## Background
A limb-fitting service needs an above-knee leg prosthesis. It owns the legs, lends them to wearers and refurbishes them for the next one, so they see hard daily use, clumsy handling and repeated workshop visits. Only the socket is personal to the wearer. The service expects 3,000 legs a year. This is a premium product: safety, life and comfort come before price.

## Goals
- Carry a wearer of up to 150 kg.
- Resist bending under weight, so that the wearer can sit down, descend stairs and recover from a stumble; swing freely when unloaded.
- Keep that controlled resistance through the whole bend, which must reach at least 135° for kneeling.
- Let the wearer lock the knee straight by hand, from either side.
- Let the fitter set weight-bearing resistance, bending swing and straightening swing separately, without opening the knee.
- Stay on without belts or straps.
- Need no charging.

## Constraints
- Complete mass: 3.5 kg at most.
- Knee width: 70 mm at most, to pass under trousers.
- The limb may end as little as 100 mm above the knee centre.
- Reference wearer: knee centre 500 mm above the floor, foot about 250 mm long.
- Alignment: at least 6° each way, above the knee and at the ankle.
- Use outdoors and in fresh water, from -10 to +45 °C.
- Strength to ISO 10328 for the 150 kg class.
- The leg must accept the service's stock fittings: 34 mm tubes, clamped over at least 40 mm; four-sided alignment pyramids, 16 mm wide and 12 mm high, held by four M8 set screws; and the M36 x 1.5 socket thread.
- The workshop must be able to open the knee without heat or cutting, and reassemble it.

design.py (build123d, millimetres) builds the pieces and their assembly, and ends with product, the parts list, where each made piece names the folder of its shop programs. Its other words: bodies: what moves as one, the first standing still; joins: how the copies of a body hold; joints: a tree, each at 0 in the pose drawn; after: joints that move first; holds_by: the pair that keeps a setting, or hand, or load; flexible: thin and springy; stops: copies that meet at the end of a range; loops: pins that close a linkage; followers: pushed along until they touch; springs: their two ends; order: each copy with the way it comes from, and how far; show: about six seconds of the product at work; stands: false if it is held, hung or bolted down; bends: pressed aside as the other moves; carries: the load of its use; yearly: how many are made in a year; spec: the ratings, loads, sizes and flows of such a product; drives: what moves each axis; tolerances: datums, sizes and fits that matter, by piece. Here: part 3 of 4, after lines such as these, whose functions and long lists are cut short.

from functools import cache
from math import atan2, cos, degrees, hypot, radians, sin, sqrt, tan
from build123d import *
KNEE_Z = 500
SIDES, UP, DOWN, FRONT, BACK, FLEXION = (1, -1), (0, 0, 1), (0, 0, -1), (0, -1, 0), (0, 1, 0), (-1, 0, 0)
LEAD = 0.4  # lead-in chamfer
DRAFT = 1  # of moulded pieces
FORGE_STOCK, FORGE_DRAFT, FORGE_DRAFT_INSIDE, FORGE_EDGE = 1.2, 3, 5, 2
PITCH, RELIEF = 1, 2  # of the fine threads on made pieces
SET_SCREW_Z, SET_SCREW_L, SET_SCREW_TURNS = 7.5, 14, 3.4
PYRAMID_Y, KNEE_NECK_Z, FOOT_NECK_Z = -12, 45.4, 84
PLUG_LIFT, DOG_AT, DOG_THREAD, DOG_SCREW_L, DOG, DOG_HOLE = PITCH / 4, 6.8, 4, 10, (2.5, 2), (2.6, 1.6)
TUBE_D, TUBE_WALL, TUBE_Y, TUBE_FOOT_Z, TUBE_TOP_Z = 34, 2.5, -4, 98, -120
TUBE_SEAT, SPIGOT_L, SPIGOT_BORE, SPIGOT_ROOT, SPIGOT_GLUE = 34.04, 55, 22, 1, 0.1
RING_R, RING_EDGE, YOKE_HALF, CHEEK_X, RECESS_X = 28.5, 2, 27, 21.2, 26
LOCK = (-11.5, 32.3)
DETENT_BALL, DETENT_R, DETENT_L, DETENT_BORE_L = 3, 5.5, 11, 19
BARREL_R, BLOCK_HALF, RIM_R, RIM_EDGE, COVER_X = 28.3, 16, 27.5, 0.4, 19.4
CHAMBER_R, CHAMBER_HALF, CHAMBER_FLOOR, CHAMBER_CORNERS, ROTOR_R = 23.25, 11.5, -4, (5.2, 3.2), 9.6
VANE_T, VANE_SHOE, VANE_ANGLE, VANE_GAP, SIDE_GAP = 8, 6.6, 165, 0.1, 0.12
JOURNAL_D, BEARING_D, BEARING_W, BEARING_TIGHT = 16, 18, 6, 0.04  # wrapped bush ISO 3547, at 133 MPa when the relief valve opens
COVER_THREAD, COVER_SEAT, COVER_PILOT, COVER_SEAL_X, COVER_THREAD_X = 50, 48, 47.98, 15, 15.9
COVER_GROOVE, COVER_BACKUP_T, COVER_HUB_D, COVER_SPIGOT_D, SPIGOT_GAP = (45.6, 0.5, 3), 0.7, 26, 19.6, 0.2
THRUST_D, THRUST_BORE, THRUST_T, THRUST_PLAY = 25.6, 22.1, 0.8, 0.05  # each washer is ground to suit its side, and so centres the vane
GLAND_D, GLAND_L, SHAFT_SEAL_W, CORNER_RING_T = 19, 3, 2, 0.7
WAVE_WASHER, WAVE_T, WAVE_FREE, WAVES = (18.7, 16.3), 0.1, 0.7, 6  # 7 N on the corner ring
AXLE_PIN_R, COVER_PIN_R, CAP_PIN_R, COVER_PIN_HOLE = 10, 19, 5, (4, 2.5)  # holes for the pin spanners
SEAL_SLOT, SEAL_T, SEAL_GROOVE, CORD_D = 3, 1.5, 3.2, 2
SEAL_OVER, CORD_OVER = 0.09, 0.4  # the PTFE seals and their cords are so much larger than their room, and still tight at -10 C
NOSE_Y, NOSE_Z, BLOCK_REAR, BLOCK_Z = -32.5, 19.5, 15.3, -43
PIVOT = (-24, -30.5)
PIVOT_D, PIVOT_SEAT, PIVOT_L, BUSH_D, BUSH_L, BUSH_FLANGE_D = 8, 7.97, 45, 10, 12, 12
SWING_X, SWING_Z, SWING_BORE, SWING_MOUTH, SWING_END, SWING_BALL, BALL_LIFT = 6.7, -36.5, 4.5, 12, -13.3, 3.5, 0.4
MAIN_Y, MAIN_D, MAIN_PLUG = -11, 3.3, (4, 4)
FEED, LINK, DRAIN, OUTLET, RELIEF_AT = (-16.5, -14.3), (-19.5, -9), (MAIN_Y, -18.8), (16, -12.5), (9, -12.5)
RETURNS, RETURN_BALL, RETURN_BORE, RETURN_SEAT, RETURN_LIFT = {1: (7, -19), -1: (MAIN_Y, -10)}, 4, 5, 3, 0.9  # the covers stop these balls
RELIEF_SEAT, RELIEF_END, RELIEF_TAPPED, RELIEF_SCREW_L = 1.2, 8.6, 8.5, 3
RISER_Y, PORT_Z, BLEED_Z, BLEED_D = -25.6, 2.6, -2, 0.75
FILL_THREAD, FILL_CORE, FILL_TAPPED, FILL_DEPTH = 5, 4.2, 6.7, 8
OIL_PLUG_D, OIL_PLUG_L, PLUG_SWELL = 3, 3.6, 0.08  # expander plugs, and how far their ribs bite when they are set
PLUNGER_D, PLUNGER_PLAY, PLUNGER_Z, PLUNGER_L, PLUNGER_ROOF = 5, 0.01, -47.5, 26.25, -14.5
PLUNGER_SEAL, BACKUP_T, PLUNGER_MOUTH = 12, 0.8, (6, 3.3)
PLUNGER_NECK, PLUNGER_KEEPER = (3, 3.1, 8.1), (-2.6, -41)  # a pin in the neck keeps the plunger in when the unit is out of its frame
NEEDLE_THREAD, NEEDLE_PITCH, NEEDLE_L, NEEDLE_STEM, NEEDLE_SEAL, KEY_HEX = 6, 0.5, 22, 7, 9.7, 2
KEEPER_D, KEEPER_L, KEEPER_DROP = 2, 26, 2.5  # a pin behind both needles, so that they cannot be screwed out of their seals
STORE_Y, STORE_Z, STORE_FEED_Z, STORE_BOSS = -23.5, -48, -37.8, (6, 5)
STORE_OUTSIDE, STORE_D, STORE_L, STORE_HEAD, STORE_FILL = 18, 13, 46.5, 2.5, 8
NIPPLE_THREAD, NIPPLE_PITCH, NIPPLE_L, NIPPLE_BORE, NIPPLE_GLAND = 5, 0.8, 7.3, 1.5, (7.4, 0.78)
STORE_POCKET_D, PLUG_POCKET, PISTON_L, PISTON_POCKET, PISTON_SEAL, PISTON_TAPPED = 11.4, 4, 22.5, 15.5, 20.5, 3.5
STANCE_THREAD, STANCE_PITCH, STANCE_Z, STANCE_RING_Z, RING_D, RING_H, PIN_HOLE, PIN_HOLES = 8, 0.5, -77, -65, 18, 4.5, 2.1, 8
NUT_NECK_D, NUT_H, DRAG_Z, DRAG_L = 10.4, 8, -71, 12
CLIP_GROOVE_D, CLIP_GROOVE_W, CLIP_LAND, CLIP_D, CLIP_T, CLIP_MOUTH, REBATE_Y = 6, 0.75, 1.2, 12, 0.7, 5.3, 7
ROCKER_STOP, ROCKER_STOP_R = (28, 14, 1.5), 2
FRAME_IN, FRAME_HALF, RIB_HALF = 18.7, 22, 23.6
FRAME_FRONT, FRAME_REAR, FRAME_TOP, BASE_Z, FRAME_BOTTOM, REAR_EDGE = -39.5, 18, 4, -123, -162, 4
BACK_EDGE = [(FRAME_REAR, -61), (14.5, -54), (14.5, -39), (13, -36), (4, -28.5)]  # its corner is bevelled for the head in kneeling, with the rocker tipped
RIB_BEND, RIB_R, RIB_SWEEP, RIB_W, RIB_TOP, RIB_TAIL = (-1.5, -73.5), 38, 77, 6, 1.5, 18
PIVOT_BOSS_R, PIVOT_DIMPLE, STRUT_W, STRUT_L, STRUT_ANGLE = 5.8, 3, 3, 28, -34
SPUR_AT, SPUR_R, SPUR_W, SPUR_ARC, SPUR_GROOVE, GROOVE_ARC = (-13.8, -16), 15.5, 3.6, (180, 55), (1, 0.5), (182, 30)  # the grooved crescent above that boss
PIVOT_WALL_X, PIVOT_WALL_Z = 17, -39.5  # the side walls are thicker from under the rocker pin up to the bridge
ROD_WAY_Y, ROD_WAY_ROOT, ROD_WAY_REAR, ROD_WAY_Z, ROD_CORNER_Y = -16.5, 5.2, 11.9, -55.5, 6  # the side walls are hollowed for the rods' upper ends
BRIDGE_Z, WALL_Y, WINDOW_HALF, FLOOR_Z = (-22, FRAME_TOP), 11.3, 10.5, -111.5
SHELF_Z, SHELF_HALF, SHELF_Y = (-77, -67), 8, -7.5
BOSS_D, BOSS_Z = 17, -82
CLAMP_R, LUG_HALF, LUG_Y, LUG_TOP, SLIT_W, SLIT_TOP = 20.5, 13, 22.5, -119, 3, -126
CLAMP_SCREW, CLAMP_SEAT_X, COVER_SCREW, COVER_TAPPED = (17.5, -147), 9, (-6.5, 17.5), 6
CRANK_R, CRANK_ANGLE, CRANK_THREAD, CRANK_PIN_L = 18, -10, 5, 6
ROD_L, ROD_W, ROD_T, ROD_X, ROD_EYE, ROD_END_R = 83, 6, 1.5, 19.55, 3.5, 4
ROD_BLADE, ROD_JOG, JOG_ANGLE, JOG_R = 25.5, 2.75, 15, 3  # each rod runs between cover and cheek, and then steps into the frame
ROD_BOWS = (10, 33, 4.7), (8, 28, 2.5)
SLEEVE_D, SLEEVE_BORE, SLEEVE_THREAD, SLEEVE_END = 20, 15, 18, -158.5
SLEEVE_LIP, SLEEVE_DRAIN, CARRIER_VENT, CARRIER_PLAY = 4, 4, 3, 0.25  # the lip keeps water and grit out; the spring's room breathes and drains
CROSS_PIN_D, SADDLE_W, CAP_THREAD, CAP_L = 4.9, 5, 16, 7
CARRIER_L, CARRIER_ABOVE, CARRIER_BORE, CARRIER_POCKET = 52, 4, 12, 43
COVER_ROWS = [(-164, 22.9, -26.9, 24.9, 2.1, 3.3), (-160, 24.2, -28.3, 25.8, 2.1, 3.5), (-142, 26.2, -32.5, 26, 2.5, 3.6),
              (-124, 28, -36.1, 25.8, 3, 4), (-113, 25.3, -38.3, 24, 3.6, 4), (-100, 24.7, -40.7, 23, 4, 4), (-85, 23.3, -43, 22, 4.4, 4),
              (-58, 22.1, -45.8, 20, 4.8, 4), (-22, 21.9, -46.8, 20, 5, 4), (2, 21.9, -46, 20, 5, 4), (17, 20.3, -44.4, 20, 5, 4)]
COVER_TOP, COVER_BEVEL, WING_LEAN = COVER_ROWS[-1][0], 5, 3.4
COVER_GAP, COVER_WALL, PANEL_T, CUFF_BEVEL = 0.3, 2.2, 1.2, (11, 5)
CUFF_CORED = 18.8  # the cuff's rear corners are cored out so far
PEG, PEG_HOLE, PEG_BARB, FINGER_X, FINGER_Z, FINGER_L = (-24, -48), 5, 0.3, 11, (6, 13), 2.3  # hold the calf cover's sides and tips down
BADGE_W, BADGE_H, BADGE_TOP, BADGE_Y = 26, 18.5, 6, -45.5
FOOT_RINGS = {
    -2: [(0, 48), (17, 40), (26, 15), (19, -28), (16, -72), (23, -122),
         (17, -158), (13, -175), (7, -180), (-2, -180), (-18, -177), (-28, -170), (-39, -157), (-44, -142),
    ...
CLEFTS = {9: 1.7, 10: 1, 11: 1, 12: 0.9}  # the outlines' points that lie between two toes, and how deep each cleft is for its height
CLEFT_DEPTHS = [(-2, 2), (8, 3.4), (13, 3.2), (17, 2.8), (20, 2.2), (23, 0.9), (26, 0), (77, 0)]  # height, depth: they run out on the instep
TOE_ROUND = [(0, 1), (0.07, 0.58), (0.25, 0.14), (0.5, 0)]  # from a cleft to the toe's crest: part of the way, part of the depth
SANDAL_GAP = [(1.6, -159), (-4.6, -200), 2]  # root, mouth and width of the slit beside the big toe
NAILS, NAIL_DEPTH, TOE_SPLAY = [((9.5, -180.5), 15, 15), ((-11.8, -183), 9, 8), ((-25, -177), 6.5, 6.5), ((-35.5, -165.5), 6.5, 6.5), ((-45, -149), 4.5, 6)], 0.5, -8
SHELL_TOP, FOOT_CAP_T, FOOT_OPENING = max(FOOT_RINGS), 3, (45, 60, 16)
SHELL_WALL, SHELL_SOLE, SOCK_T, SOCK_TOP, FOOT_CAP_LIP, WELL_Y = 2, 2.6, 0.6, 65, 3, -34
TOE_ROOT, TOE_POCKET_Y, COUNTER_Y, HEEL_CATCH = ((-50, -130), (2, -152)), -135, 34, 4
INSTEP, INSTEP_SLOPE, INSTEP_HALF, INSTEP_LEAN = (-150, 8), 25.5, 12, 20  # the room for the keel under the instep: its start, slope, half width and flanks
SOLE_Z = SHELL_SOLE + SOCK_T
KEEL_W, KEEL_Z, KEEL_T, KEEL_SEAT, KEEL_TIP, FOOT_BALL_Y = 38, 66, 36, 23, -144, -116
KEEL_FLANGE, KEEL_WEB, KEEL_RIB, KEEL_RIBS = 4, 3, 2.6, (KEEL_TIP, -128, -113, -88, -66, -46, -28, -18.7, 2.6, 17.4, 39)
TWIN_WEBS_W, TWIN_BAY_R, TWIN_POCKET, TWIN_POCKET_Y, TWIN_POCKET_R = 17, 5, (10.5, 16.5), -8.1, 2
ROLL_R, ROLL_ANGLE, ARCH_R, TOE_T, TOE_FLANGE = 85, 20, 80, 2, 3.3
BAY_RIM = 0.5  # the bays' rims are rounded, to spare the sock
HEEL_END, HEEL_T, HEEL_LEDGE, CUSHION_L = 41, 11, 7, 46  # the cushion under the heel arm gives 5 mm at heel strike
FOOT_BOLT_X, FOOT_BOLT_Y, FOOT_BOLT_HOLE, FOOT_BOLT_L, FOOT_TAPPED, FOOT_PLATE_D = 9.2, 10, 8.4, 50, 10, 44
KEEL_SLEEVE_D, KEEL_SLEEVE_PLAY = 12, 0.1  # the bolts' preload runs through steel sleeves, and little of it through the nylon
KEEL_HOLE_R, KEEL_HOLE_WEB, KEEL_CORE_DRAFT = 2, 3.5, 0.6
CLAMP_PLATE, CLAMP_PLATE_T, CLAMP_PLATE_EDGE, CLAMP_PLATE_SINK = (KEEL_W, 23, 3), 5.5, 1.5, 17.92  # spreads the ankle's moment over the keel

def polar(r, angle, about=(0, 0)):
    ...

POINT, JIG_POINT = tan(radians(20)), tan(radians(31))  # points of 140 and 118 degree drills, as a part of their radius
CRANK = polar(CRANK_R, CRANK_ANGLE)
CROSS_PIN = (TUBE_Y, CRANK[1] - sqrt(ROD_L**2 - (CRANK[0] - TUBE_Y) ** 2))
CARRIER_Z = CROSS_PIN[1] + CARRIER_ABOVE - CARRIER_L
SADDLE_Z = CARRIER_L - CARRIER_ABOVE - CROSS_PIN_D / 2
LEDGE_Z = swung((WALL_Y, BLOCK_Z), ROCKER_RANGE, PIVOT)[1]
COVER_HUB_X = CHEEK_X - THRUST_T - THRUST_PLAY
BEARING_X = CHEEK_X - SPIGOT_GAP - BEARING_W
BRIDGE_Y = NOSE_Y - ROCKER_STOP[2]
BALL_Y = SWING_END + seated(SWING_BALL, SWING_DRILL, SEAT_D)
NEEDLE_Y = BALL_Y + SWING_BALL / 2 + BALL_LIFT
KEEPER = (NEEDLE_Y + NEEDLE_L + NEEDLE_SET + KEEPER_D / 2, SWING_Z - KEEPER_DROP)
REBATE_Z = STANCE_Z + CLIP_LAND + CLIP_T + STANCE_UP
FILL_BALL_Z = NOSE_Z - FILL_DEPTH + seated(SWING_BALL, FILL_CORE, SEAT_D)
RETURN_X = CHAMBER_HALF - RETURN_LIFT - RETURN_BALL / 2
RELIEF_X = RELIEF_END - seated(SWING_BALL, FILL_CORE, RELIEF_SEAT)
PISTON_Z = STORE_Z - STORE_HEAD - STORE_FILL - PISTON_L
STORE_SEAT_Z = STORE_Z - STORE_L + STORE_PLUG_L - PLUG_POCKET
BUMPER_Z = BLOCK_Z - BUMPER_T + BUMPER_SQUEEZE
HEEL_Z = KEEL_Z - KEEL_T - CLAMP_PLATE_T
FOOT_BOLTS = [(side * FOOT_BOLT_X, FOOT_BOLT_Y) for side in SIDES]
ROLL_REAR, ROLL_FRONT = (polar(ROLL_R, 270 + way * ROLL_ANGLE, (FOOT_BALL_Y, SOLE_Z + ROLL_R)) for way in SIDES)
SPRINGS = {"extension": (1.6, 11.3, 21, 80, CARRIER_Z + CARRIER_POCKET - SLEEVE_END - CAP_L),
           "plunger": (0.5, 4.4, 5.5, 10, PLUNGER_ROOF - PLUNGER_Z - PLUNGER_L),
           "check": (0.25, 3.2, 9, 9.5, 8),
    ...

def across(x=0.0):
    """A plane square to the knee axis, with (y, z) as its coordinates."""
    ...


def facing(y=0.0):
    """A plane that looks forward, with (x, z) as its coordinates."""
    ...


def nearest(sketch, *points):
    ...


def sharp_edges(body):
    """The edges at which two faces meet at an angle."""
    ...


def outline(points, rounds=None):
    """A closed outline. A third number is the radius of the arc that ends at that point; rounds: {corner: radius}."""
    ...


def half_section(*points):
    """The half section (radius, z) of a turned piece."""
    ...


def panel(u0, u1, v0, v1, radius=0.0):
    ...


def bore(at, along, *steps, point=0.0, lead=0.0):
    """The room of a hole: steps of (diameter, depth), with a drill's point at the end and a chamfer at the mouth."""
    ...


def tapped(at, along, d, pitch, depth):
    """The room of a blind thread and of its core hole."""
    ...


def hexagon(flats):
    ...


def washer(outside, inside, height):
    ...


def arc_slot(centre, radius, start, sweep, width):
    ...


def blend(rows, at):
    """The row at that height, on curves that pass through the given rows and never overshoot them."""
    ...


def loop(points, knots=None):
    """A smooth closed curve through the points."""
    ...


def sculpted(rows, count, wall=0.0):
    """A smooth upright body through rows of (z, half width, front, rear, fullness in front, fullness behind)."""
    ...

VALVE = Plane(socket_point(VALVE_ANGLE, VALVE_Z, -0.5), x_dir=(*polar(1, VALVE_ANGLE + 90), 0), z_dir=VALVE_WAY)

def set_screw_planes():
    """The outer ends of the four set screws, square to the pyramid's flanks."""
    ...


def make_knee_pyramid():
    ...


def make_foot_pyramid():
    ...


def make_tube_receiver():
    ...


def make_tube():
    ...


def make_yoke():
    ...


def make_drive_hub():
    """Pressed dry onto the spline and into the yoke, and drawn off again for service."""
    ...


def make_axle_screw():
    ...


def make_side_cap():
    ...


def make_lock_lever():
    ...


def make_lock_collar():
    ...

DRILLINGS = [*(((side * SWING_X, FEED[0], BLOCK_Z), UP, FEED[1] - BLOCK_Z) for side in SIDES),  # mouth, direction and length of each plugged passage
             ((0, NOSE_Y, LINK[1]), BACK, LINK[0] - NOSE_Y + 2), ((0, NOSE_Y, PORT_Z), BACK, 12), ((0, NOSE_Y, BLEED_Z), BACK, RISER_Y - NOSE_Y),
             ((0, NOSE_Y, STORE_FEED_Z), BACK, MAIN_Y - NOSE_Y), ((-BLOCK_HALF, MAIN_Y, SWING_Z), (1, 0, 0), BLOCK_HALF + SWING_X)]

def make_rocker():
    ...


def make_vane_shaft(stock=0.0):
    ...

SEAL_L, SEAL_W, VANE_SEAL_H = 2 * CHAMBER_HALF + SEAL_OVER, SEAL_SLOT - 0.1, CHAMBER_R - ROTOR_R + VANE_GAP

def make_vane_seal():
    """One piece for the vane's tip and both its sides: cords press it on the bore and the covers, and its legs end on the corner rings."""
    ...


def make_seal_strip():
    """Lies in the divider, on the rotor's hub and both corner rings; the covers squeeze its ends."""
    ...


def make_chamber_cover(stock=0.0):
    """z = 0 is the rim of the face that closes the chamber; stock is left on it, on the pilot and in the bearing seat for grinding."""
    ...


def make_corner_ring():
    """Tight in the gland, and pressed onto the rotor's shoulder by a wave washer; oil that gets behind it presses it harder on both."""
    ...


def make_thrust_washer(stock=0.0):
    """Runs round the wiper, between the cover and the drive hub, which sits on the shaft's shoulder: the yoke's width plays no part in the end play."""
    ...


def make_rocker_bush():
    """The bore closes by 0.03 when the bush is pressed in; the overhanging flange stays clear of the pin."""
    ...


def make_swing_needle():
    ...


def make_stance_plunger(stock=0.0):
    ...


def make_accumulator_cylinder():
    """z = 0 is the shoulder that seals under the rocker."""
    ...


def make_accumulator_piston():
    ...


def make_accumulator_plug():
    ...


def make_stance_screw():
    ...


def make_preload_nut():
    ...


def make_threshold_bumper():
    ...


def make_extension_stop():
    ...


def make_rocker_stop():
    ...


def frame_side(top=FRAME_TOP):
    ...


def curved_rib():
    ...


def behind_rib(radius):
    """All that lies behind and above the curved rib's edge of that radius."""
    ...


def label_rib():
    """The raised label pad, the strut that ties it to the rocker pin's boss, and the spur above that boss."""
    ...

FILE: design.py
def clamp_plan():
    with BuildSketch() as plan:
        with Locations((0, TUBE_Y)):
            Circle(CLAMP_R)
        add(panel(-LUG_HALF, LUG_HALF, 0, LUG_Y))
        fillet(nearest(plan, (LUG_HALF, 12), (-LUG_HALF, 12)), 6.2)
    return plan.sketch


def grown(sketch, by):
    with BuildSketch() as larger:
        add(sketch)
        offset(amount=by)
    return larger.sketch


def rear_window():
    return panel(-WINDOW_HALF, WINDOW_HALF, SHELF_Z[1] + 0.5, 0, 6)


def rod_way():
    return outline([(-CHEEK_X, ROD_WAY_Y), (CHEEK_X, ROD_WAY_Y), (CHEEK_X, ROD_WAY_REAR), (-CHEEK_X, ROD_WAY_REAR)], {0: ROD_WAY_ROOT, 1: ROD_WAY_ROOT, 2: 3.1, 3: 3.1})


def make_frame():
    with BuildPart() as frame:
        extrude(across() * frame_side(), FRAME_HALF, both=True)
        extrude(Plane.XY.offset(BASE_Z) * panel(-FRAME_HALF, FRAME_HALF, -60, FRAME_REAR, REAR_EDGE), 150, mode=Mode.INTERSECT)
        for side in SIDES:
            for rib, edge in ((curved_rib(), 1.5), (label_rib(), 1)):
                raised = extrude(across(side * FRAME_HALF) * rib, side * (RIB_HALF - FRAME_HALF), mode=Mode.PRIVATE).solid()
                add(raised.fillet(edge, raised.edges().group_by(Axis.X)[-(side > 0)]))
        extrude(Plane.XY.offset(FRAME_BOTTOM) * clamp_plan(), BASE_Z - FRAME_BOTTOM)
        extrude(Plane.XY.offset(BASE_Z) * panel(-LUG_HALF, LUG_HALF, 0, LUG_Y), LUG_TOP - BASE_Z)
        add(bore((0, FRAME_REAR, BOSS_Z), BACK, (BOSS_D, PANEL_T + 0.1)))
        # open in front below the bridge, round the shelf that carries the stance screw
        with BuildSketch(facing(WALL_Y)):
            add(panel(-FRAME_IN, FRAME_IN, FLOOR_Z, PIVOT_WALL_Z, 5.2))
            add(panel(-PIVOT_WALL_X, PIVOT_WALL_X, SHELF_Z[1], BRIDGE_Z[0], 5.2))
            add(panel(-SHELF_HALF, SHELF_HALF, *SHELF_Z, 1), mode=Mode.SUBTRACT)
        extrude(amount=60, mode=Mode.SUBTRACT)
        extrude(facing(SHELF_Y) * panel(-10, 10, SHELF_Z[0] - 1, SHELF_Z[1] + 1), 40, mode=Mode.SUBTRACT)
        extrude(facing(REBATE_Y) * panel(-10, 10, SHELF_Z[0] - 1, REBATE_Z), 40, mode=Mode.SUBTRACT)
        # open behind the bridge, down to the ledges that the rocker lands on, with the window between them
        extrude(across() * panel(BRIDGE_Y, 30, LEDGE_Z, 30), PIVOT_WALL_X, both=True, mode=Mode.SUBTRACT)
        extrude(facing(WALL_Y) * rear_window(), -10, mode=Mode.SUBTRACT)
        extrude(facing(ROD_CORNER_Y) * panel(-CHEEK_X, CHEEK_X, LEDGE_Z, 30, 1.6), -40, mode=Mode.SUBTRACT)
        extrude(Plane.XY.offset(ROD_WAY_Z) * rod_way(), BRIDGE_Z[0] - ROD_WAY_Z, mode=Mode.SUBTRACT)
        for side in SIDES:
            extrude(across(side * RIB_HALF) * arc_slot(SPUR_AT, SPUR_R, *GROOVE_ARC, SPUR_GROOVE[0]), SPUR_GROOVE[1], both=True, mode=Mode.SUBTRACT)
        add(bore((30, *PIVOT), (-1, 0, 0), (PIVOT_SEAT, 60)), mode=Mode.SUBTRACT)
        add(bore((30, *PEG), (-1, 0, 0), (PEG_HOLE, 60)), mode=Mode.SUBTRACT)
        add(bore((0, 0, SHELF_Z[0]), UP, (STANCE_THREAD, 12)), mode=Mode.SUBTRACT)
        add(bore((0, FRAME_REAR, DRAG_Z), FRONT, (4, FRAME_REAR)), mode=Mode.SUBTRACT)  # the drag screw keeps the stance setting
        add(bore((0, TUBE_Y, TUBE_TOP_Z), UP, (SLEEVE_THREAD, 10)), mode=Mode.SUBTRACT)
        # clamp for the 34 mm modular tube
        add(bore((0, TUBE_Y, FRAME_BOTTOM), UP, (TUBE_SEAT, TUBE_TOP_Z - FRAME_BOTTOM), lead=0.6), mode=Mode.SUBTRACT)
        with BuildSketch(facing(10)):
            SlotCenterPoint((0, FRAME_BOTTOM), (0, SLIT_TOP), SLIT_W)
        extrude(amount=-20, mode=Mode.SUBTRACT)
        add(bore((30, *CLAMP_SCREW), (-1, 0, 0), (11, 30 - CLAMP_SEAT_X), (6.6, 30), (6, 30 + LUG_HALF)), mode=Mode.SUBTRACT)
        add(tapped((*COVER_SCREW, FRAME_BOTTOM), UP, 3, 0.5, COVER_TAPPED), mode=Mode.SUBTRACT)
    return frame.part

def frame_forging():
    """A channel with a web for the shelf, parted through the tube's axis."""
    half, front, rear = RIB_HALF + FORGE_STOCK, FRAME_FRONT - FORGE_STOCK, LUG_Y + FORGE_STOCK
    top, foot, lean, clamp = FRAME_TOP + FORGE_STOCK, FRAME_BOTTOM - FORGE_STOCK, tan(radians(FORGE_DRAFT)), TUBE_Y - CLAMP_R - 2 * FORGE_STOCK
    swell, back = (TUBE_Y - front) * lean, FRAME_REAR + PANEL_T + FORGE_STOCK
    side = outline([(front, top), (front, SHELF_Z[0] - 12), (clamp, FLOOR_Z - 5), (clamp, foot), (TUBE_Y, foot - swell), (rear, foot), (rear, FLOOR_Z), (back, FLOOR_Z + 8),
                    (back, BACK_EDGE[1][1]), (BACK_EDGE[-1][0] + 9, BACK_EDGE[-1][1]), (TUBE_Y, top + swell)], {0: 3, 1: 12, 2: 12, 3: 3, 5: 3, 6: 8, 7: 8, 8: 12, 9: 12})
    plan = [(half, front), (half + swell, TUBE_Y), (half, rear)]
    with BuildPart() as forging:
        extrude(across() * side, 2 * half, both=True)
        extrude(outline([(x, y + (y - TUBE_Y) / 20) for x, y in plan + [(-x, y) for x, y in reversed(plan)]]), -2 * foot, both=True, mode=Mode.INTERSECT)
        fillet([edge for edge in sharp_edges(forging.part) if abs(edge.center().Y - TUBE_Y) > 0.01], FORGE_EDGE)
        for wall, low, high in ((FRAME_IN, FLOOR_Z, SHELF_Z[0]), (PIVOT_WALL_X, SHELF_Z[1], BRIDGE_Z[0])):
            mouth = facing(front) * panel(FORGE_STOCK - wall, wall - FORGE_STOCK, low + FORGE_STOCK, high - FORGE_STOCK, 10)
            pocket = extrude(mouth, front - TUBE_Y + FORGE_STOCK, taper=FORGE_DRAFT_INSIDE, mode=Mode.PRIVATE).solid()
            add(pocket.fillet(4, pocket.edges().group_by(Axis.Y)[-1]), mode=Mode.SUBTRACT)
    return forging.part


def badge_face(play=0.0):
    half, top = BADGE_W / 2 + play, BADGE_TOP + play
    waist = BADGE_TOP - BADGE_H + BADGE_W / 2
    return outline([(half, top), (-half, top), (-half, waist), (0, waist - half, -half), (half, waist, -half)], {0: 4.5, 1: 4.5})


def front_cover_room():
    """The hollow behind the shield, and the cuff's drafted room for the frame, its clamp and the head of the clamp screw."""
    (y, z), gap = CLAMP_SCREW, COVER_GAP - 0.1
    with BuildPart() as room:
        extrude(Plane.XY.offset(BASE_Z - 1) * panel(-FRAME_HALF - gap, FRAME_HALF + gap, -60, FRAME_REAR + gap, 1), 150, taper=-DRAFT)
        extrude(across() * grown(frame_side() + panel(0, LUG_Y, BASE_Z, FLOOR_Z), COVER_GAP - 0.05), 30, both=True, mode=Mode.INTERSECT)
        extrude(Plane.XY.offset(FRAME_BOTTOM) * grown(clamp_plan(), gap), 60, taper=-0.6 * DRAFT)
        extrude(Plane.XY.offset(z - 5.5) * panel(CLAMP_SEAT_X, CLAMP_SEAT_X + 6.4, y - 8, y + 5.25, 0.3), LUG_TOP + 10 - z, taper=-0.6 * DRAFT)
        extrude(Plane.XY.offset(FRAME_BOTTOM + 2) * panel(-CUFF_CORED, CUFF_CORED, 0, CUFF_CORED, 5), 55, taper=-4 * DRAFT)
        add(sculpted(COVER_ROWS, 20, COVER_WALL) & extrude(facing(-10) * panel(-17.5, 17.5, -148, -17, 5), 60, taper=DRAFT, mode=Mode.PRIVATE))
    return room.part


def front_cover_holes():
    return [bore((*at, FRAME_BOTTOM), DOWN, (d, 5)) for at, d in (((0, TUBE_Y), TUBE_D + 2), (COVER_SCREW, 3.4))]


def finger_grooves():
    """A groove in the front cover slides over each finger of the calf cover."""
    plans = [panel(*sorted((side * (FINGER_X - 0.2), side * (FINGER_X + PANEL_T + 0.2))), FRAME_FRONT - FINGER_L - COVER_GAP, FRAME_FRONT + 1, 0.2) for side in SIDES]
    return [extrude(Plane.XY.offset(FINGER_Z[0] - 1) * plan, COVER_TOP, taper=-DRAFT, mode=Mode.PRIVATE) for plan in plans]


def make_front_cover():
    with BuildPart() as cover:
        add(sculpted(COVER_ROWS, 45))
        extrude(across() * behind_rib(RIB_R + COVER_GAP), 40, both=True, mode=Mode.SUBTRACT)
        for room in (front_cover_room(), *front_cover_holes(), *finger_grooves()):
            add(room, mode=Mode.SUBTRACT)
        bevel = outline([(FRAME_FRONT - 1, COVER_TOP + 0.1), (-50, COVER_TOP + 0.1), (-50, COVER_TOP - 2 * COVER_BEVEL)])
        extrude(across() * bevel, 30, both=True, mode=Mode.SUBTRACT)
        y, z = CLAMP_SCREW
        for side in SIDES:  # slots for the clamp's key, running out as grooves
            extrude(across(side * 6) * panel(y - 5.5, 40, z - 3.2, z + 3.2, 3), side * 30, mode=Mode.SUBTRACT)
            extrude(across(side * 23.4) * panel(y - 27.5, y, z - 1.6, z + 1.6, 1.5), side * 10, mode=Mode.SUBTRACT)
        for side in SIDES:  # the cuff's bevel follows the curved rib
            loft([across(side * (RIB_HALF + rise)) * behind_rib(RIB_R + run) for run, rise in ((0, 0), CUFF_BEVEL)], ruled=True, mode=Mode.SUBTRACT)
        extrude(facing(BADGE_Y) * badge_face(0.8), -3)
        extrude(facing(BADGE_Y) * badge_face(0.2), 3, mode=Mode.SUBTRACT)
    return cover.part


def make_badge():
    with BuildPart() as badge:
        extrude(badge_face(), 1)
    return badge.part


def split_peg(grip):
    """A peg that snaps through a wall so thick."""
    r, barb = PEG_HOLE / 2 - 0.1, PEG_HOLE / 2 + PEG_BARB
    with BuildPart() as peg:
        revolve(half_section((r - 0.9, 0), (r, 0), (r, grip), (barb, grip + LEAD), (r - 0.1, grip + 2), (r - 0.9, grip + 2)), Axis.Z)
        extrude(panel(-barb, barb, -1, 1), 2 * grip, mode=Mode.INTERSECT)
    return peg.part


def make_calf_cover():
    half, rear = FRAME_HALF + 0.05, FRAME_REAR + 0.05
    with BuildPart() as cover:
        with BuildSketch(Plane.XY.offset(BASE_Z)):
            add(panel(-half - PANEL_T, half + PANEL_T, -60, rear + PANEL_T, REAR_EDGE + PANEL_T))
            add(panel(-half, half, -70, rear, REAR_EDGE), mode=Mode.SUBTRACT)
        extrude(amount=FRAME_TOP - BASE_Z)
        wing = [(half, FRAME_TOP), (half + PANEL_T, FRAME_TOP), (half + PANEL_T - WING_LEAN, COVER_TOP), (half - WING_LEAN - 1, COVER_TOP), (FRAME_IN, FRAME_TOP + 0.1), (half, FRAME_TOP + 0.1)]
        for side in SIDES:
            extrude(facing(FRAME_FRONT) * outline([(side * x, z) for x, z in wing]), 15, dir=(0, 1, 0))
        with BuildSketch(across()):
            add(frame_side(COVER_TOP - 0.2))
            add(panel(10, 25, BASE_Z, BACK_EDGE[0][1]))
            add(behind_rib(RIB_R - 0.1), mode=Mode.INTERSECT)
            add(grown(curved_rib(), COVER_GAP), mode=Mode.SUBTRACT)
            add(grown(label_rib(), COVER_GAP), mode=Mode.SUBTRACT)
        extrude(amount=30, both=True, mode=Mode.INTERSECT)
        extrude(facing(WALL_Y) * rear_window(), -10, mode=Mode.SUBTRACT)
        add(bore((0, WALL_Y, BOSS_Z), BACK, (BOSS_D + 2 * COVER_GAP, 10)), mode=Mode.SUBTRACT)
        front = FRAME_FRONT + 0.1
        finger = [(FINGER_X, FRAME_FRONT - FINGER_L), (FINGER_X + PANEL_T, FRAME_FRONT - FINGER_L), (FINGER_X + PANEL_T, front), (FRAME_IN + 0.5, front),
                  (FRAME_IN + 0.5, front + COVER_WALL), (FINGER_X, front + COVER_WALL)]
        for side in SIDES:
            extrude(Plane.XY.offset(FINGER_Z[0]) * outline([(side * x, y) for x, y in finger]), FINGER_Z[1] - FINGER_Z[0], dir=UP)
            add(Plane((side * half, *PEG), x_dir=BACK, z_dir=(-side, 0, 0)) * split_peg(half - FRAME_IN))
    return cover.part


# ---------------------------------------------------------------- extension assist

def rod_face(length, eye, side):
    edges = [((start, way * side * ROD_W / 2), (end, way * side * ROD_W / 2), side * depth) for way, (start, end, depth) in zip((-1, 1), ROD_BOWS)]
    with BuildSketch() as flat:
        with BuildLine():
            for edge in edges:
                SagittaArc(*edge)
            for tip, front, rear in zip((0, length), *edges):
                Polyline(front, (tip, front[1]), (tip, rear[1]), rear)
        make_face()
        with Locations((0, 0), (length, 0)):
            Circle(ROD_END_R)
        fillet([v for v in flat.vertices() if abs(v.Y) > 1], 4)
        with Locations((0, 0), (length, 0)):
            Circle(eye / 2, mode=Mode.SUBTRACT)
    return flat.sketch


def make_extension_rod(side=1):
    """The inner rod; the outer one is its mirror image."""
    foot, mitre, ends = ROD_BLADE + ROD_JOG / tan(radians(JOG_ANGLE)), ROD_T * tan(radians(JOG_ANGLE / 2)), (-ROD_W, ROD_L + ROD_W)
    edge = outline([(ends[0], 0), (ROD_BLADE, 0), (foot, -ROD_JOG), (ends[1], -ROD_JOG), (ends[1], ROD_T - ROD_JOG), (foot + mitre, ROD_T - ROD_JOG),
                    (ROD_BLADE + mitre, ROD_T), (ends[0], ROD_T)], {1: JOG_R, 2: JOG_R + ROD_T, 5: JOG_R, 6: JOG_R + ROD_T})
    with BuildPart() as rod:
        extrude(facing() * edge, 2 * ROD_W, both=True)
        extrude(rod_face(ROD_L, ROD_EYE + 0.05, side), 2 * ROD_JOG, both=True, mode=Mode.INTERSECT)
    return rod.part


def make_outer_extension_rod():
    return make_extension_rod(-1)


def make_cross_pin():
    r, journal, shoulder, end = CROSS_PIN_D / 2, ROD_EYE / 2, ROD_X - ROD_JOG - 0.05, FRAME_IN - 0.15
    side = [(r, shoulder), (journal, shoulder), (journal, end - 0.3), (journal - 0.2, end), (0, end)]
    with BuildPart() as pin:
        revolve(half_section(*[(u, -v) for u, v in reversed(side)], *side), Axis.Z)
    return pin.part


def carrier_blank():
    r = (SLEEVE_BORE - CARRIER_PLAY) / 2
    with BuildPart() as blank:
        revolve(half_section((0, 0), (r - LEAD, 0), (r, LEAD), (r, CARRIER_L - 1), (r - 1, CARRIER_L), (0, CARRIER_L)), Axis.Z)
        add(bore((0, 0, 0), UP, (CARRIER_BORE, CARRIER_POCKET)), mode=Mode.SUBTRACT)
    return blank.part


BREATHER = ((0, SLEEVE_BORE / 2, CARRIER_POCKET - 0.3), FRONT)


def make_spring_carrier():
    with BuildPart() as carrier:
        add(carrier_blank())
        with BuildSketch(across()):  # saddle for the cross pin
            SlotCenterPoint((0, CARRIER_L), (0, SADDLE_Z + SADDLE_W / 2), SADDLE_W)
        extrude(amount=10, both=True, mode=Mode.SUBTRACT)
        add(bore(*BREATHER, (CARRIER_VENT, SLEEVE_BORE)), mode=Mode.SUBTRACT)
    return carrier.part


def make_spring_sleeve():
    r, thread, inner = SLEEVE_D / 2, SLEEVE_THREAD / 2, SLEEVE_BORE / 2
    shoulder, top = TUBE_TOP_Z - SLEEVE_END, FLOOR_Z - SLEEVE_END
    with BuildPart() as sleeve:
        revolve(half_section((CAP_THREAD / 2, 0), (r - LEAD, 0), (r, LEAD), (r, shoulder), (thread - 0.65, shoulder), (thread - 0.65, shoulder + RELIEF),
                             (thread, shoulder + RELIEF), (thread, top - 0.65), (thread - 0.65, top), (thread - 0.65, top + SLEEVE_LIP), (inner, top + SLEEVE_LIP),
                             (inner, CAP_L + 2), (CAP_THREAD / 2, CAP_L + 2)), Axis.Z)
    return sleeve.part


def make_spring_cap():
    r, flange, drain = CAP_THREAD / 2, SLEEVE_D / 2 - 0.5, SLEEVE_DRAIN / 2
    with BuildPart() as cap:
        revolve(half_section((drain, -2), (flange - LEAD, -2), (flange, LEAD - 2), (flange, 0), (r - 0.7, 0), (r - 0.7, RELIEF), (r, RELIEF), (r, CAP_L - 0.7),
                             (r - 0.7, CAP_L), (3.7, CAP_L), (3.7, CAP_L + 4), (2.7, CAP_L + 5), (drain, CAP_L + 5)), Axis.Z)
        # the spanner's holes go through, and drain the spring's seat
        add([bore((0, side * CAP_PIN_R, -2), UP, (PIN_HOLE, CAP_L + 3), point=JIG_POINT) for side in SIDES], mode=Mode.SUBTRACT)
    return cap.part


def make_spring(name):
    # drawn as the tube that its coils fill
    wire, outside, _, _, fitted = SPRINGS[name]
    return washer(outside, outside - 2 * wire, fitted)


# ---------------------------------------------------------------- foot

def foot_ring(points, z):
    """Points round one outline, closer together at the clefts, each with how deep it is sunk there."""
    corners, ring = [Vector(x, y, z) for x, y in points], []
    chords = [b - a for a, b in zip(corners, corners[1:] + corners[:1])]
    ways = [(a.normalized() * b.length + b.normalized() * a.length).normalized() for a, b in zip(chords[-1:] + chords, chords)]
    depth = blend(CLEFT_DEPTHS, z)[1]
    for k, (corner, chord) in enumerate(zip(corners, chords)):
        start, end = ([(t, sunk * depth * CLEFTS[n]) for t, sunk in TOE_ROUND] if n in CLEFTS else [(i / 6, 0) for i in range(4)] for n in (k, k + 1))
        for t, sunk in start + [(1 - t, sunk) for t, sunk in end[2:0:-1]]:
            bow = (ways[k] * (1 - t) - ways[(k + 1) % len(ways)] * t) * (t * (1 - t) * chord.length)
            ring.append((corner + chord * (t * t * (3 - 2 * t)) + bow, sunk))
    return ring


@cache
def foot_skin(wall=0.0):
    """One smooth body from the sole to the ankle, toes and all; or the room inside a wall so thick."""
    rows = [(i, z, *(u for p in points for u in p)) for i, (z, points) in enumerate(FOOT_RINGS.items())]
    rows = [blend(rows, i / 2) for i in range(2 * len(rows) - 1)]
    grid, loops = [foot_ring(zip(row[2::2], row[3::2]), row[1]) for row in rows], []
    for below, ring, above in zip(grid[:1] + grid, grid, grid[1:] + grid[-1:]):
        rises = [Vector(UP) if ring is below or ring is above else b[0] - a[0] for a, b in zip(below, above)]
        inward = [(ring[(k + 1) % len(ring)][0] - ring[k - 1][0]).cross(rise).normalized() for k, rise in enumerate(rises)]
        loops.append(loop([p + way * (wall or sunk) for (p, sunk), way in zip(ring, inward)][::3 if wall else 1]))
    return Solid.make_loft(loops)


@cache
def foot_form():
    with BuildPart() as nails:
        with BuildSketch(Plane.XY.offset(SOLE_Z)):
            for at, width, length in NAILS:
                with Locations(at):
                    RectangleRounded(width, length, 0.42 * min(width, length), rotation=TOE_SPLAY)
        extrude(amount=KEEL_T)
        add(Pos(0, 0, -NAIL_DEPTH) * foot_skin(), mode=Mode.SUBTRACT)
    root, mouth, width = SANDAL_GAP
    with BuildPart() as form:
        add(foot_skin())
        split(bisect_by=Plane.XY)
        add(nails.part, mode=Mode.SUBTRACT)
        with BuildSketch():
            SlotCenterPoint((Vector(root) + Vector(mouth)) / 2, root, width)
        extrude(amount=KEEL_T, both=True, mode=Mode.SUBTRACT)
    return form.part


def collar(inset):
    """The shell's top outline, so far in."""
    ring = [p for p, _ in foot_ring(FOOT_RINGS[SHELL_TOP], SHELL_TOP)][::3]
    return Face(loop([p + (ring[(k + 1) % len(ring)] - ring[k - 1]).cross(Vector(UP)).normalized() * inset for k, p in enumerate(ring)]))


def keel_plan(front, rear, over=0.0):
    with BuildSketch() as plan:
        with Locations((0, (front + rear) / 2)):
            SlotOverall(rear - front + 2 * over, KEEL_W + 2 * over, rotation=90)
    return plan.sketch


def keel_room(over=0.0, low=0.0):
    """All that lies within the keel's plan and under the instep, and so much round it."""
    top, drop = INSTEP_HALF + over, 2 * SHELL_TOP
    foot = top + drop * tan(radians(INSTEP_LEAN))
    with BuildPart() as room:
        extrude(Plane.XY.offset(low) * keel_plan(KEEL_TIP, HEEL_END, over), SHELL_TOP - low)
        with BuildSketch(Plane((0, *INSTEP), x_dir=(1, 0, 0), z_dir=(0, *polar(-1, INSTEP_SLOPE)))):
            add(outline([(-foot, over - drop), (foot, over - drop), (top, over), (-top, over)], {2: 2 + over, 3: 2 + over}))
        extrude(amount=2 * (HEEL_END - KEEL_TIP), both=True, mode=Mode.INTERSECT)
    return room.part


def keel_bed(lining=0.0):
    """The room for the keel, inside a lining so thick; a lip catches its heel."""
    gap, floor = SOCK_T - lining + 0.1, SHELL_SOLE + lining
    with BuildPart() as room:
        add(keel_room(gap, floor))
        extrude(Plane.XY.offset(floor) * keel_plan(WELL_Y, HEEL_END, gap), SHELL_TOP - floor)
        extrude(across() * panel(HEEL_END - HEEL_CATCH + gap, 2 * HEEL_END, HEEL_Z + HEEL_T + gap, 2 * SHELL_TOP), KEEL_W, both=True, mode=Mode.SUBTRACT)
        split(bisect_by=Plane.XY.offset(SOCK_TOP), keep=Keep.BOTTOM)
    return room.part


def foot_hollow():
    """The shell is an even skin but for its solid toes. A pocket takes the keel's toe, and a counter with a lip catches its heel."""
    far, (outer, inner) = 3 * SHELL_TOP, TOE_ROOT
    with BuildPart() as filled:
        with BuildSketch(across()):
            add(panel(-far, TOE_POCKET_Y, 0, far))
            add(panel(COUNTER_Y, far, 0, HEEL_Z + HEEL_T + SOCK_T + SHELL_SOLE))
        extrude(amount=far, both=True)
        add(keel_room(SOCK_T + SHELL_WALL), mode=Mode.INTERSECT)
        extrude(outline([(-far, outer[1]), outer, inner, (far, inner[1]), (far, -far), (-far, -far)]), far, both=True)
        extrude(across() * panel(-far, far, -far, SHELL_SOLE), far, both=True)
        add(keel_bed(), mode=Mode.SUBTRACT)
    return foot_skin(SHELL_WALL) - filled.part


def make_foot_shell():
    with BuildPart() as shell:
        add(foot_form())
        add(foot_hollow(), mode=Mode.SUBTRACT)
    return shell.part


def make_sock():
    # drawn as if it were stiff
    with BuildPart() as sock:
        add(keel_bed())
        add(keel_bed(SOCK_T), mode=Mode.SUBTRACT)
    return sock.part


def make_connection_cap():
    with BuildPart() as cap:
        extrude(collar(0), FOOT_CAP_T, dir=UP)
        fillet(cap.edges().group_by(Axis.Z)[-1], 1.5)
        extrude(collar(SHELL_WALL - 0.5), FOOT_CAP_LIP, dir=DOWN)  # the shell is stretched over this lip
        extrude(collar(SHELL_WALL + 1.2), FOOT_CAP_LIP, dir=DOWN, mode=Mode.SUBTRACT)
        with BuildSketch(Plane.XY.offset(SHELL_TOP)):
            RectangleRounded(*FOOT_OPENING)
        extrude(amount=FOOT_CAP_T, taper=-3 * DRAFT, mode=Mode.SUBTRACT)
    return cap.part


def keel_side():
    under, step, ledge, end = KEEL_Z - KEEL_T, FOOT_BOLT_Y + CLAMP_PLATE[1] / 2 + 0.3, HEEL_Z + HEEL_T, HEEL_END + KEEL_FLANGE
    arch = ROLL_REAR[0] + (under - ROLL_REAR[1]) / tan(radians(ROLL_ANGLE))
    return outline([ROLL_FRONT, (*ROLL_REAR, -ROLL_R), (arch, under), (step, under), (step + 0.3, HEEL_Z), (end, HEEL_Z), (end, ledge),
                    (HEEL_END - HEEL_LEDGE, ledge), (KEEL_SEAT + 4, KEEL_Z), (-KEEL_SEAT - 1, KEEL_Z),
                    (ROLL_FRONT[0], ROLL_FRONT[1] + TOE_T)], {2: ARCH_R, 3: 1, 4: 1.5, 7: 2, 8: 3, 9: 6})


def keel_pockets():
    """The bays between the ribs on the inner side; the one beside the twin webs is shallower, and the bolts leave room for none."""
    pockets = []
    for front, rear in zip(KEEL_RIBS, KEEL_RIBS[1:]):
        if front < FOOT_BOLT_Y < rear:
            continue
        twin = front < TWIN_POCKET_Y < rear
        floor = (TWIN_WEBS_W if twin else KEEL_WEB) / 2
        with BuildSketch() as bay:
            add(grown(keel_side(), -TOE_FLANGE if front == KEEL_RIBS[0] else -KEEL_FLANGE - 0.2))
            add(panel(front + KEEL_RIB / 2, rear - KEEL_RIB / 2, 0, KEEL_Z), mode=Mode.INTERSECT)
            if twin:
                fillet(bay.vertices().group_by(Axis.X)[-1], TWIN_BAY_R)
            offset(amount=-KEEL_WEB / 3)
            offset(amount=KEEL_WEB / 3)
        pockets.append(Solid.make_loft([(across(floor + run) * grown(bay.sketch, 0.01 + run * tan(radians(DRAFT)))).wire() for run in (0, KEEL_W / 2)], ruled=True))
    return pockets


def twin_pocket():
    """It is cored from above, and leaves the lower flange whole."""
    with BuildPart() as core:
        with BuildSketch(Plane((0, TWIN_POCKET_Y, KEEL_Z - KEEL_T + KEEL_FLANGE))):
            Rectangle(*TWIN_POCKET)
        extrude(amount=KEEL_T, taper=-KEEL_CORE_DRAFT)
        fillet(core.edges() - core.edges().group_by(Axis.Z)[-1], TWIN_POCKET_R)
    return core.part


def sleeve_holes():
    """Square, to keep the walls even. They are cored from below, so the sleeves bear on the upper flange when the foot is twisted."""
    hole = KEEL_SLEEVE_D + KEEL_SLEEVE_PLAY
    with BuildPart() as cores:
        with BuildSketch(Plane((0, FOOT_BOLT_Y, KEEL_Z), x_dir=(1, 0, 0), z_dir=DOWN)) as holes:
            Rectangle(2 * FOOT_BOLT_X + hole, hole)
            Rectangle(KEEL_HOLE_WEB, KEEL_W, mode=Mode.SUBTRACT)
            fillet(holes.vertices(), KEEL_HOLE_R)
        extrude(amount=KEEL_T + 1, taper=-KEEL_CORE_DRAFT)
    return cores.part


def keel_cores():
    return twin_pocket() + sleeve_holes()


def make_keel():
    with BuildPart() as keel:
        extrude(across() * keel_side(), KEEL_W, both=True)
        add(keel_room(), mode=Mode.INTERSECT)
        for pocket in keel_pockets():
            add([pocket, pocket.mirror(Plane.YZ)], mode=Mode.SUBTRACT)
            fillet(keel.edges(Select.NEW), BAY_RIM)
        add(keel_cores(), mode=Mode.SUBTRACT)
    return keel.part


def make_keel_sleeve():
    with BuildPart() as sleeve:
        add(washer(KEEL_SLEEVE_D, FOOT_BOLT_HOLE, KEEL_T))
        chamfer(sleeve.edges().group_by(Axis.Z)[-1].sort_by(SortBy.RADIUS)[-1], LEAD)
    return sleeve.part


def clamp_plate_face():
    with BuildSketch() as face:
        RectangleRounded(*CLAMP_PLATE)
    return face.sketch


def make_clamp_plate():
    """z = 0 is the face that bears on the keel."""
    with BuildPart() as plate:
        extrude(clamp_plate_face(), CLAMP_PLATE_T)
        fillet(plate.edges().group_by(Axis.Z)[0], CLAMP_PLATE_EDGE)
        with Locations([(side * FOOT_BOLT_X, 0, CLAMP_PLATE_T) for side in SIDES]):
            CounterSinkHole(FOOT_BOLT_HOLE / 2, CLAMP_PLATE_SINK / 2, counter_sink_angle=90)  # for ISO 10642 M8
    return plate.part


def make_heel_cushion():
    with BuildPart() as cushion:
        extrude(keel_plan(-CUSHION_L / 2, CUSHION_L / 2, -0.5), HEEL_Z - SOLE_Z, taper=2 * DRAFT)
        fillet(cushion.edges().group_by(Axis.Z)[-1], 1.5)
    return cushion.part


# ---------------------------------------------------------------- standard parts

def make_cap_screw(d, length, head, key):
    with BuildPart() as screw:
        revolve(half_section((0, -length), (d / 2, -length), (d / 2, 0), (head / 2, 0), (head / 2, d), (0, d)), Axis.Z)
        extrude(Plane.XY.offset(d) * hexagon(key), -d / 2, mode=Mode.SUBTRACT)
    return screw.part


def make_button_screw(d, length, head, key):
    with BuildPart() as screw:
        revolve(half_section((0, -length), (d / 2, -length), (d / 2, 0), (head / 2, 0), (head / 2, 0.1 * d), (0.65 * key, 0.55 * d, -head / 2), (0, 0.55 * d)), Axis.Z)
        extrude(Plane.XY.offset(0.55 * d) * hexagon(key), -d / 3, mode=Mode.SUBTRACT)
    return screw.part


def make_countersunk_screw(d, length, key):
    with BuildPart() as screw:
        revolve(half_section((0, -length), (d / 2, -length), (d / 2, -0.62 * d), (1.12 * d, 0), (0, 0)), Axis.Z)
        extrude(hexagon(key), -0.4 * d, mode=Mode.SUBTRACT)
    return screw.part


def make_set_screw(d, length, key, dog=None):
    """dog: the diameter and length of a dog point."""
    tip = [(dog[0] / 2, -length), (dog[0] / 2, dog[1] - length), (d / 2, dog[1] - length)] if dog else [(0.35 * d, -length), (d / 2, 0.15 * d - length)]
    with BuildPart() as screw:
        revolve(half_section((0, -length), *tip, (d / 2, 0), (0, 0)), Axis.Z)
        extrude(hexagon(key), -0.4 * d, mode=Mode.SUBTRACT)
    return screw.part


def make_hollow_screw(d, length, key):
    with BuildPart() as screw:
        add(washer(d, 0, length))
        extrude(hexagon(key), length, mode=Mode.SUBTRACT)
    return screw.part


def make_stop_clip():
    # its three lobes are drawn as a plain ring
    with BuildPart() as clip:
        add(washer(CLIP_D, CLIP_GROOVE_D, CLIP_T))
        extrude(panel(0, CLIP_D, -CLIP_MOUTH / 2, CLIP_MOUTH / 2), CLIP_T, mode=Mode.SUBTRACT)
    return clip.part


def make_o_ring(inside, cord):
    with BuildPart() as ring:
        Torus((inside + cord) / 2, cord / 2)
    return ring.part


def make_backup_ring(inside, outside, thick):
    with BuildPart() as ring:
        add(washer(outside, inside, thick))
        extrude(across() * outline([(-0.5, 0), (-0.3, 0), (0.5, thick), (0.3, thick)]), outside, mode=Mode.SUBTRACT)  # scarf cut
    return ring.part


def make_wave_washer():
    """Drawn at its free height."""
    (outside, inside), rise = WAVE_WASHER, (WAVE_FREE - WAVE_T) / 2
    edges = [loop([(*polar(d / 2, angle), z + rise * (1 - cos(radians(WAVES * angle)))) for angle in range(0, 360, 10)])
             for d, z in ((inside, 0), (outside, 0), (outside, WAVE_T), (inside, WAVE_T))]
    return Solid(Shell([Face.make_surface_from_curves(a.edge(), b.edge()) for a, b in zip(edges, edges[1:] + edges[:1])])).fix()


def make_rocker_pin():
    r, dimple = PIVOT_D / 2, PIVOT_DIMPLE / 2
    end = [(r, PIVOT_L / 2 - LEAD), (r - LEAD, PIVOT_L / 2), (dimple, PIVOT_L / 2), (0, PIVOT_L / 2 - dimple)]
    with BuildPart() as pin:
        revolve(half_section(*[(u, -v) for u, v in reversed(end)], *end), Axis.Z)
    return pin.part


def make_ball(d):
    with BuildPart() as ball:
        Sphere(d / 2)
    return ball.part


# ---------------------------------------------------------------- places

def knee(x=0.0, y=0.0, z=0.0):
    """A point of the knee in the product's frame."""
    return [x, y, KNEE_Z + z]


def upright(x=0.0, y=0.0, z=0.0):
    return Pos(*knee(x, y, z))


def sideways(side, x, at=(0, 0), angle=0.0):
    """On that side of the knee, with the piece's z pointing outward and its x at that angle."""
    return Plane(tuple(knee(side * x, *at)), x_dir=(0, *polar(1, angle)), z_dir=(side, 0, 0)).location


def lengthways(x, y, z, way=1):
    """With the piece's z pointing backward, or forward if way is -1."""
    return Plane(tuple(knee(x, y, z)), x_dir=(1, 0, 0), z_dir=(0, way, 0)).location


def radial(r, angle, about=(0, 0)):
    """In the knee's middle plane, with the piece's z pointing away from the axis."""
    return Plane(tuple(knee(0, *polar(r, angle, about))), x_dir=(1, 0, 0), z_dir=(0, *polar(1, angle))).location


def in_valve(z=0.0):
    return VALVE.offset(z).location


KNEE_TOP, ANKLE, FOOT = upright(0, PYRAMID_Y, KNEE_NECK_Z), Pos(0, TUBE_Y, FOOT_NECK_Z), Pos(0, TUBE_Y, 0)
ROD_ANGLE = degrees(atan2(CROSS_PIN[1] - CRANK[1], CROSS_PIN[0] - CRANK[0]))
DETENT_Y = LOCK[0] - DETENT_R
DETENT_SEAT_Y = DETENT_Y - 1.07 - DETENT_L
CHECK_SPRING_Y = NEEDLE_Y + NEEDLE_STEM - SPRINGS["check"][4]
RELIEF_SPRING_X = RELIEF_X - 1.27 - SPRINGS["relief"][4]
CORD_SEAT = SEAL_GROOVE - CORD_D / 2  # from the sealed face to the cord's middle
CORDS = {"Backing cord": 2 * CHAMBER_HALF + CORD_OVER, "Tip cord": 2 * (CHAMBER_HALF - SEAL_T), "Side cord": VANE_SEAL_H - SEAL_GROOVE}
UNDER_KEEL = FOOT * Pos(0, FOOT_BOLT_Y, KEEL_Z - KEEL_T) * Rot(0, 180, 0)

if __name__ == "__main__":
    set_screw, crank_pin = make_set_screw(8, SET_SCREW_L, 4), make_set_screw(CRANK_THREAD, CRANK_PIN_L, 2.5, dog=(ROD_EYE, ROD_T))
    small_screw, foot_bolt = make_button_screw(3, 6, 5.7, 2), make_countersunk_screw(8, FOOT_BOLT_L, 5)
    drive_hub, axle_screw, side_cap, extension_stop = make_drive_hub(), make_axle_screw(), make_side_cap(), make_extension_stop()
    lock_lever, lock_collar = make_lock_lever(), make_lock_collar()
    chamber_cover, rocker_bush, swing_needle, wave_washer = make_chamber_cover(), make_rocker_bush(), make_swing_needle(), make_wave_washer()
    bearing, thrust_washer = washer(BEARING_D + BEARING_TIGHT, JOURNAL_D + 0.04, BEARING_W), make_thrust_washer()
    shaft_seal, dog_screw = washer(GLAND_D + 0.2, JOURNAL_D - 0.2, SHAFT_SEAL_W), make_set_screw(DOG_THREAD, DOG_SCREW_L, 2, dog=DOG)
    plug, corner_ring = washer(OIL_PLUG_D + PLUG_SWELL, 0, OIL_PLUG_L), make_corner_ring()
    cover_backup, relief_screw = make_backup_ring(COVER_GROOVE[0], COVER_SEAT, COVER_BACKUP_T), make_hollow_screw(FILL_THREAD, RELIEF_SCREW_L, 2.5)
    backing_cord, tip_cord, side_cord = (washer(CORD_D, 0, length) for length in CORDS.values())

    assembly = Compound(children=[
        FOOT * make_foot_shell(),  # Foot shell-1
        FOOT * make_sock(),  # Sock-1
        FOOT * make_connection_cap(),  # Connection cap-1
        FOOT * make_keel(),  # Keel-1
        *[FOOT * Pos(*at, KEEL_Z - KEEL_T) * make_keel_sleeve() for at in FOOT_BOLTS],  # Keel sleeve
        FOOT * Pos(0, HEEL_END - CUSHION_L / 2, SOLE_Z) * make_heel_cushion(),  # Heel cushion-1
        ANKLE * make_foot_pyramid(),  # Foot pyramid-1
        UNDER_KEEL * make_clamp_plate(),  # Clamp plate-1

        *[UNDER_KEEL * Pos(-s * FOOT_BOLT_X, 0, CLAMP_PLATE_T) * foot_bolt for s in SIDES],  # Foot bolt
        ANKLE * make_tube_receiver(),  # Tube receiver-1
        Pos(0, TUBE_Y, TUBE_FOOT_Z) * make_tube(),  # Tube-1
        *[ANKLE * p.location * set_screw for p in set_screw_planes()],  # Ankle screw

        upright() * make_frame(),  # Frame-1
        sideways(1, CLAMP_SEAT_X, CLAMP_SCREW) * make_cap_screw(6, 20, 10, 5),  # Clamp screw-1
        upright() * make_front_cover(),  # Front cover-1
        lengthways(0, BADGE_Y, 0, -1) * make_badge(),  # Badge-1
        upright() * make_calf_cover(),  # Calf cover-1
        upright(*COVER_SCREW, COVER_ROWS[0][0]) * Rot(180, 0, 0) * small_screw,  # Cover screw-1
        sideways(1, 0, PIVOT) * make_rocker_pin(),  # Rocker pin-1
        lengthways(0, BRIDGE_Y, BRIDGE_Z[1] - 1 - ROCKER_STOP[1] / 2) * make_rocker_stop(),  # Rocker stop-1
        upright(0, 0, STANCE_Z) * make_stance_screw(),  # Stance screw-1
        upright(0, 0, STANCE_Z + CLIP_LAND) * Rot(0, 0, 90) * make_stop_clip(),  # Stop clip-1
        upright(0, 0, BUMPER_Z - RING_H) * make_preload_nut(),  # Preload nut-1
        upright(0, 0, BUMPER_Z) * make_threshold_bumper(),  # Threshold bumper-1
        lengthways(0, STANCE_THREAD / 2 + DRAG_L, DRAG_Z) * make_set_screw(4, DRAG_L, 2),  # Drag screw-1

        upright(0, TUBE_Y, SLEEVE_END) * make_spring_sleeve(),  # Spring sleeve-1
        upright(0, TUBE_Y, SLEEVE_END) * make_spring_cap(),  # Spring cap-1
        upright(0, TUBE_Y, SLEEVE_END + CAP_L) * make_spring("extension"),  # Extension spring-1
        upright(0, TUBE_Y, CARRIER_Z) * make_spring_carrier(),  # Spring carrier-1
        sideways(1, 0, CROSS_PIN) * make_cross_pin(),  # Cross pin-1
        sideways(1, ROD_X, CRANK, ROD_ANGLE) * make_extension_rod(),  # Extension rod-1
        sideways(-1, ROD_X, CRANK, ROD_ANGLE) * make_outer_extension_rod(),  # Outer extension rod-1
        *[sideways(s, ROD_X + CRANK_PIN_L + 0.05, CRANK) * crank_pin for s in SIDES],  # Crank pin

        upright() * make_rocker(),  # Rocker-1
        *[sideways(s, BLOCK_HALF, PIVOT) * rocker_bush for s in SIDES],  # Rocker bush
        *[sideways(s, CHAMBER_HALF) * chamber_cover for s in SIDES],  # Chamber cover
        *[sideways(s, CHAMBER_HALF + (sum(COVER_GROOVE[1:]) - COVER_BACKUP_T) / 2) * make_o_ring(45.5, 1.5) for s in SIDES],  # Cover O-ring
        *[sideways(s, CHAMBER_HALF + COVER_GROOVE[2] - COVER_BACKUP_T) * cover_backup for s in SIDES],  # Cover back-up ring
        *[sideways(s, CHAMBER_HALF - SIDE_GAP) * corner_ring for s in SIDES],  # Corner ring
        *[sideways(s, CHAMBER_HALF - SIDE_GAP + CORNER_RING_T - WAVE_T) * wave_washer for s in SIDES],  # Wave washer
        *[sideways(s, CHAMBER_HALF + GLAND_L - SHAFT_SEAL_W) * shaft_seal for s in SIDES],  # Shaft seal
        *[sideways(s, BEARING_X) * bearing for s in SIDES],  # Shaft bush
        *[sideways(s, (COVER_HUB_X + CHEEK_X) / 2) * make_o_ring(19.5, 1) for s in SIDES],  # Wiper O-ring
        *[sideways(s, CHEEK_X - THRUST_T) * thrust_washer for s in SIDES],  # Thrust washer
        sideways(1, 0, angle=VANE_ANGLE) * make_vane_shaft(),  # Vane shaft-1
        radial(ROTOR_R - VANE_GAP, VANE_ANGLE) * Rot(90, 0, 0) * make_vane_seal(),  # Vane seal-1
        sideways(1, -CORDS["Tip cord"] / 2, polar(CHAMBER_R - CORD_SEAT, VANE_ANGLE)) * tip_cord,  # Tip cord-1
        *[radial(ROTOR_R - VANE_GAP, VANE_ANGLE) * Pos(s * (CHAMBER_HALF - CORD_SEAT), 0) * side_cord for s in SIDES],  # Side cord
        radial(ROTOR_R - VANE_GAP, 270) * Rot(90, 0, 0) * make_seal_strip(),  # Seal strip-1
        sideways(1, -CORDS["Backing cord"] / 2, polar(ROTOR_R - VANE_GAP + CORD_SEAT, 270)) * backing_cord,  # Backing cord-1
        *[lengthways(s * SWING_X, NEEDLE_Y, SWING_Z) * swing_needle for s in SIDES],  # Swing needle
        *[lengthways(s * SWING_X, NEEDLE_Y + NEEDLE_SEAL, SWING_Z) * make_o_ring(3, 1) for s in SIDES],  # Needle O-ring
        *[lengthways(s * SWING_X, BALL_Y, SWING_Z) * make_ball(SWING_BALL) for s in SIDES],  # Check ball
        *[lengthways(s * SWING_X, CHECK_SPRING_Y, SWING_Z) * make_spring("check") for s in SIDES],  # Check spring
        *[sideways(1, -KEEPER_L / 2, at) * washer(KEEPER_D, 0, KEEPER_L) for at in (KEEPER, PLUNGER_KEEPER)],  # Keeper pin
        *[sideways(s, RETURN_X, RETURNS[s]) * make_ball(RETURN_BALL) for s in SIDES],  # Return ball
        sideways(1, RELIEF_X, RELIEF_AT) * make_ball(SWING_BALL),  # Relief ball-1
        sideways(1, RELIEF_SPRING_X, RELIEF_AT) * make_spring("relief"),  # Relief spring-1
        *[sideways(-1, k * RELIEF_SCREW_L - RELIEF_SPRING_X, RELIEF_AT) * relief_screw for k in range(2)],  # Relief screw
        upright(0, 0, PLUNGER_Z) * make_stance_plunger(),  # Stance plunger-1
        upright(0, 0, PLUNGER_Z + PLUNGER_SEAL) * make_o_ring(3.5, 1),  # Plunger O-ring-1
        upright(0, 0, PLUNGER_Z + PLUNGER_SEAL - 0.7 - BACKUP_T) * make_backup_ring(3.5, PLUNGER_D, BACKUP_T),  # Back-up ring-1
        upright(0, 0, PLUNGER_Z + PLUNGER_L) * make_spring("plunger"),  # Plunger spring-1
        upright(0, STORE_Y, STORE_Z) * make_accumulator_cylinder(),  # Accumulator cylinder-1
        upright(0, STORE_Y, STORE_Z + NIPPLE_GLAND[1] / 2) * make_o_ring(5.5, 1),  # Accumulator O-ring-1
        upright(0, STORE_Y, PISTON_Z) * make_accumulator_piston(),  # Accumulator piston-1
        upright(0, STORE_Y, PISTON_Z + PISTON_SEAL) * make_o_ring(11.5, 1),  # Piston O-ring-1
        upright(0, STORE_Y, STORE_SEAT_Z) * make_spring("accumulator"),  # Accumulator spring-1
        upright(0, STORE_Y, STORE_Z - STORE_L) * make_accumulator_plug(),  # Accumulator plug-1
        *[upright() * Plane(at, z_dir=way).offset(0.2).location * plug for at, way, _ in DRILLINGS],  # Passage plug
        upright(0, MAIN_Y, BLOCK_Z) * washer(MAIN_PLUG[0] + PLUG_SWELL, 0, MAIN_PLUG[1]),  # Main plug-1
        upright(0, RISER_Y, FILL_BALL_Z) * make_ball(SWING_BALL),  # Fill ball-1
        upright(0, RISER_Y, FILL_BALL_Z + SWING_BALL / 2 + 5) * make_set_screw(FILL_THREAD, 5, 2.5),  # Fill screw-1

        upright() * make_yoke(),  # Yoke-1
        KNEE_TOP * make_knee_pyramid(),  # Knee pyramid-1
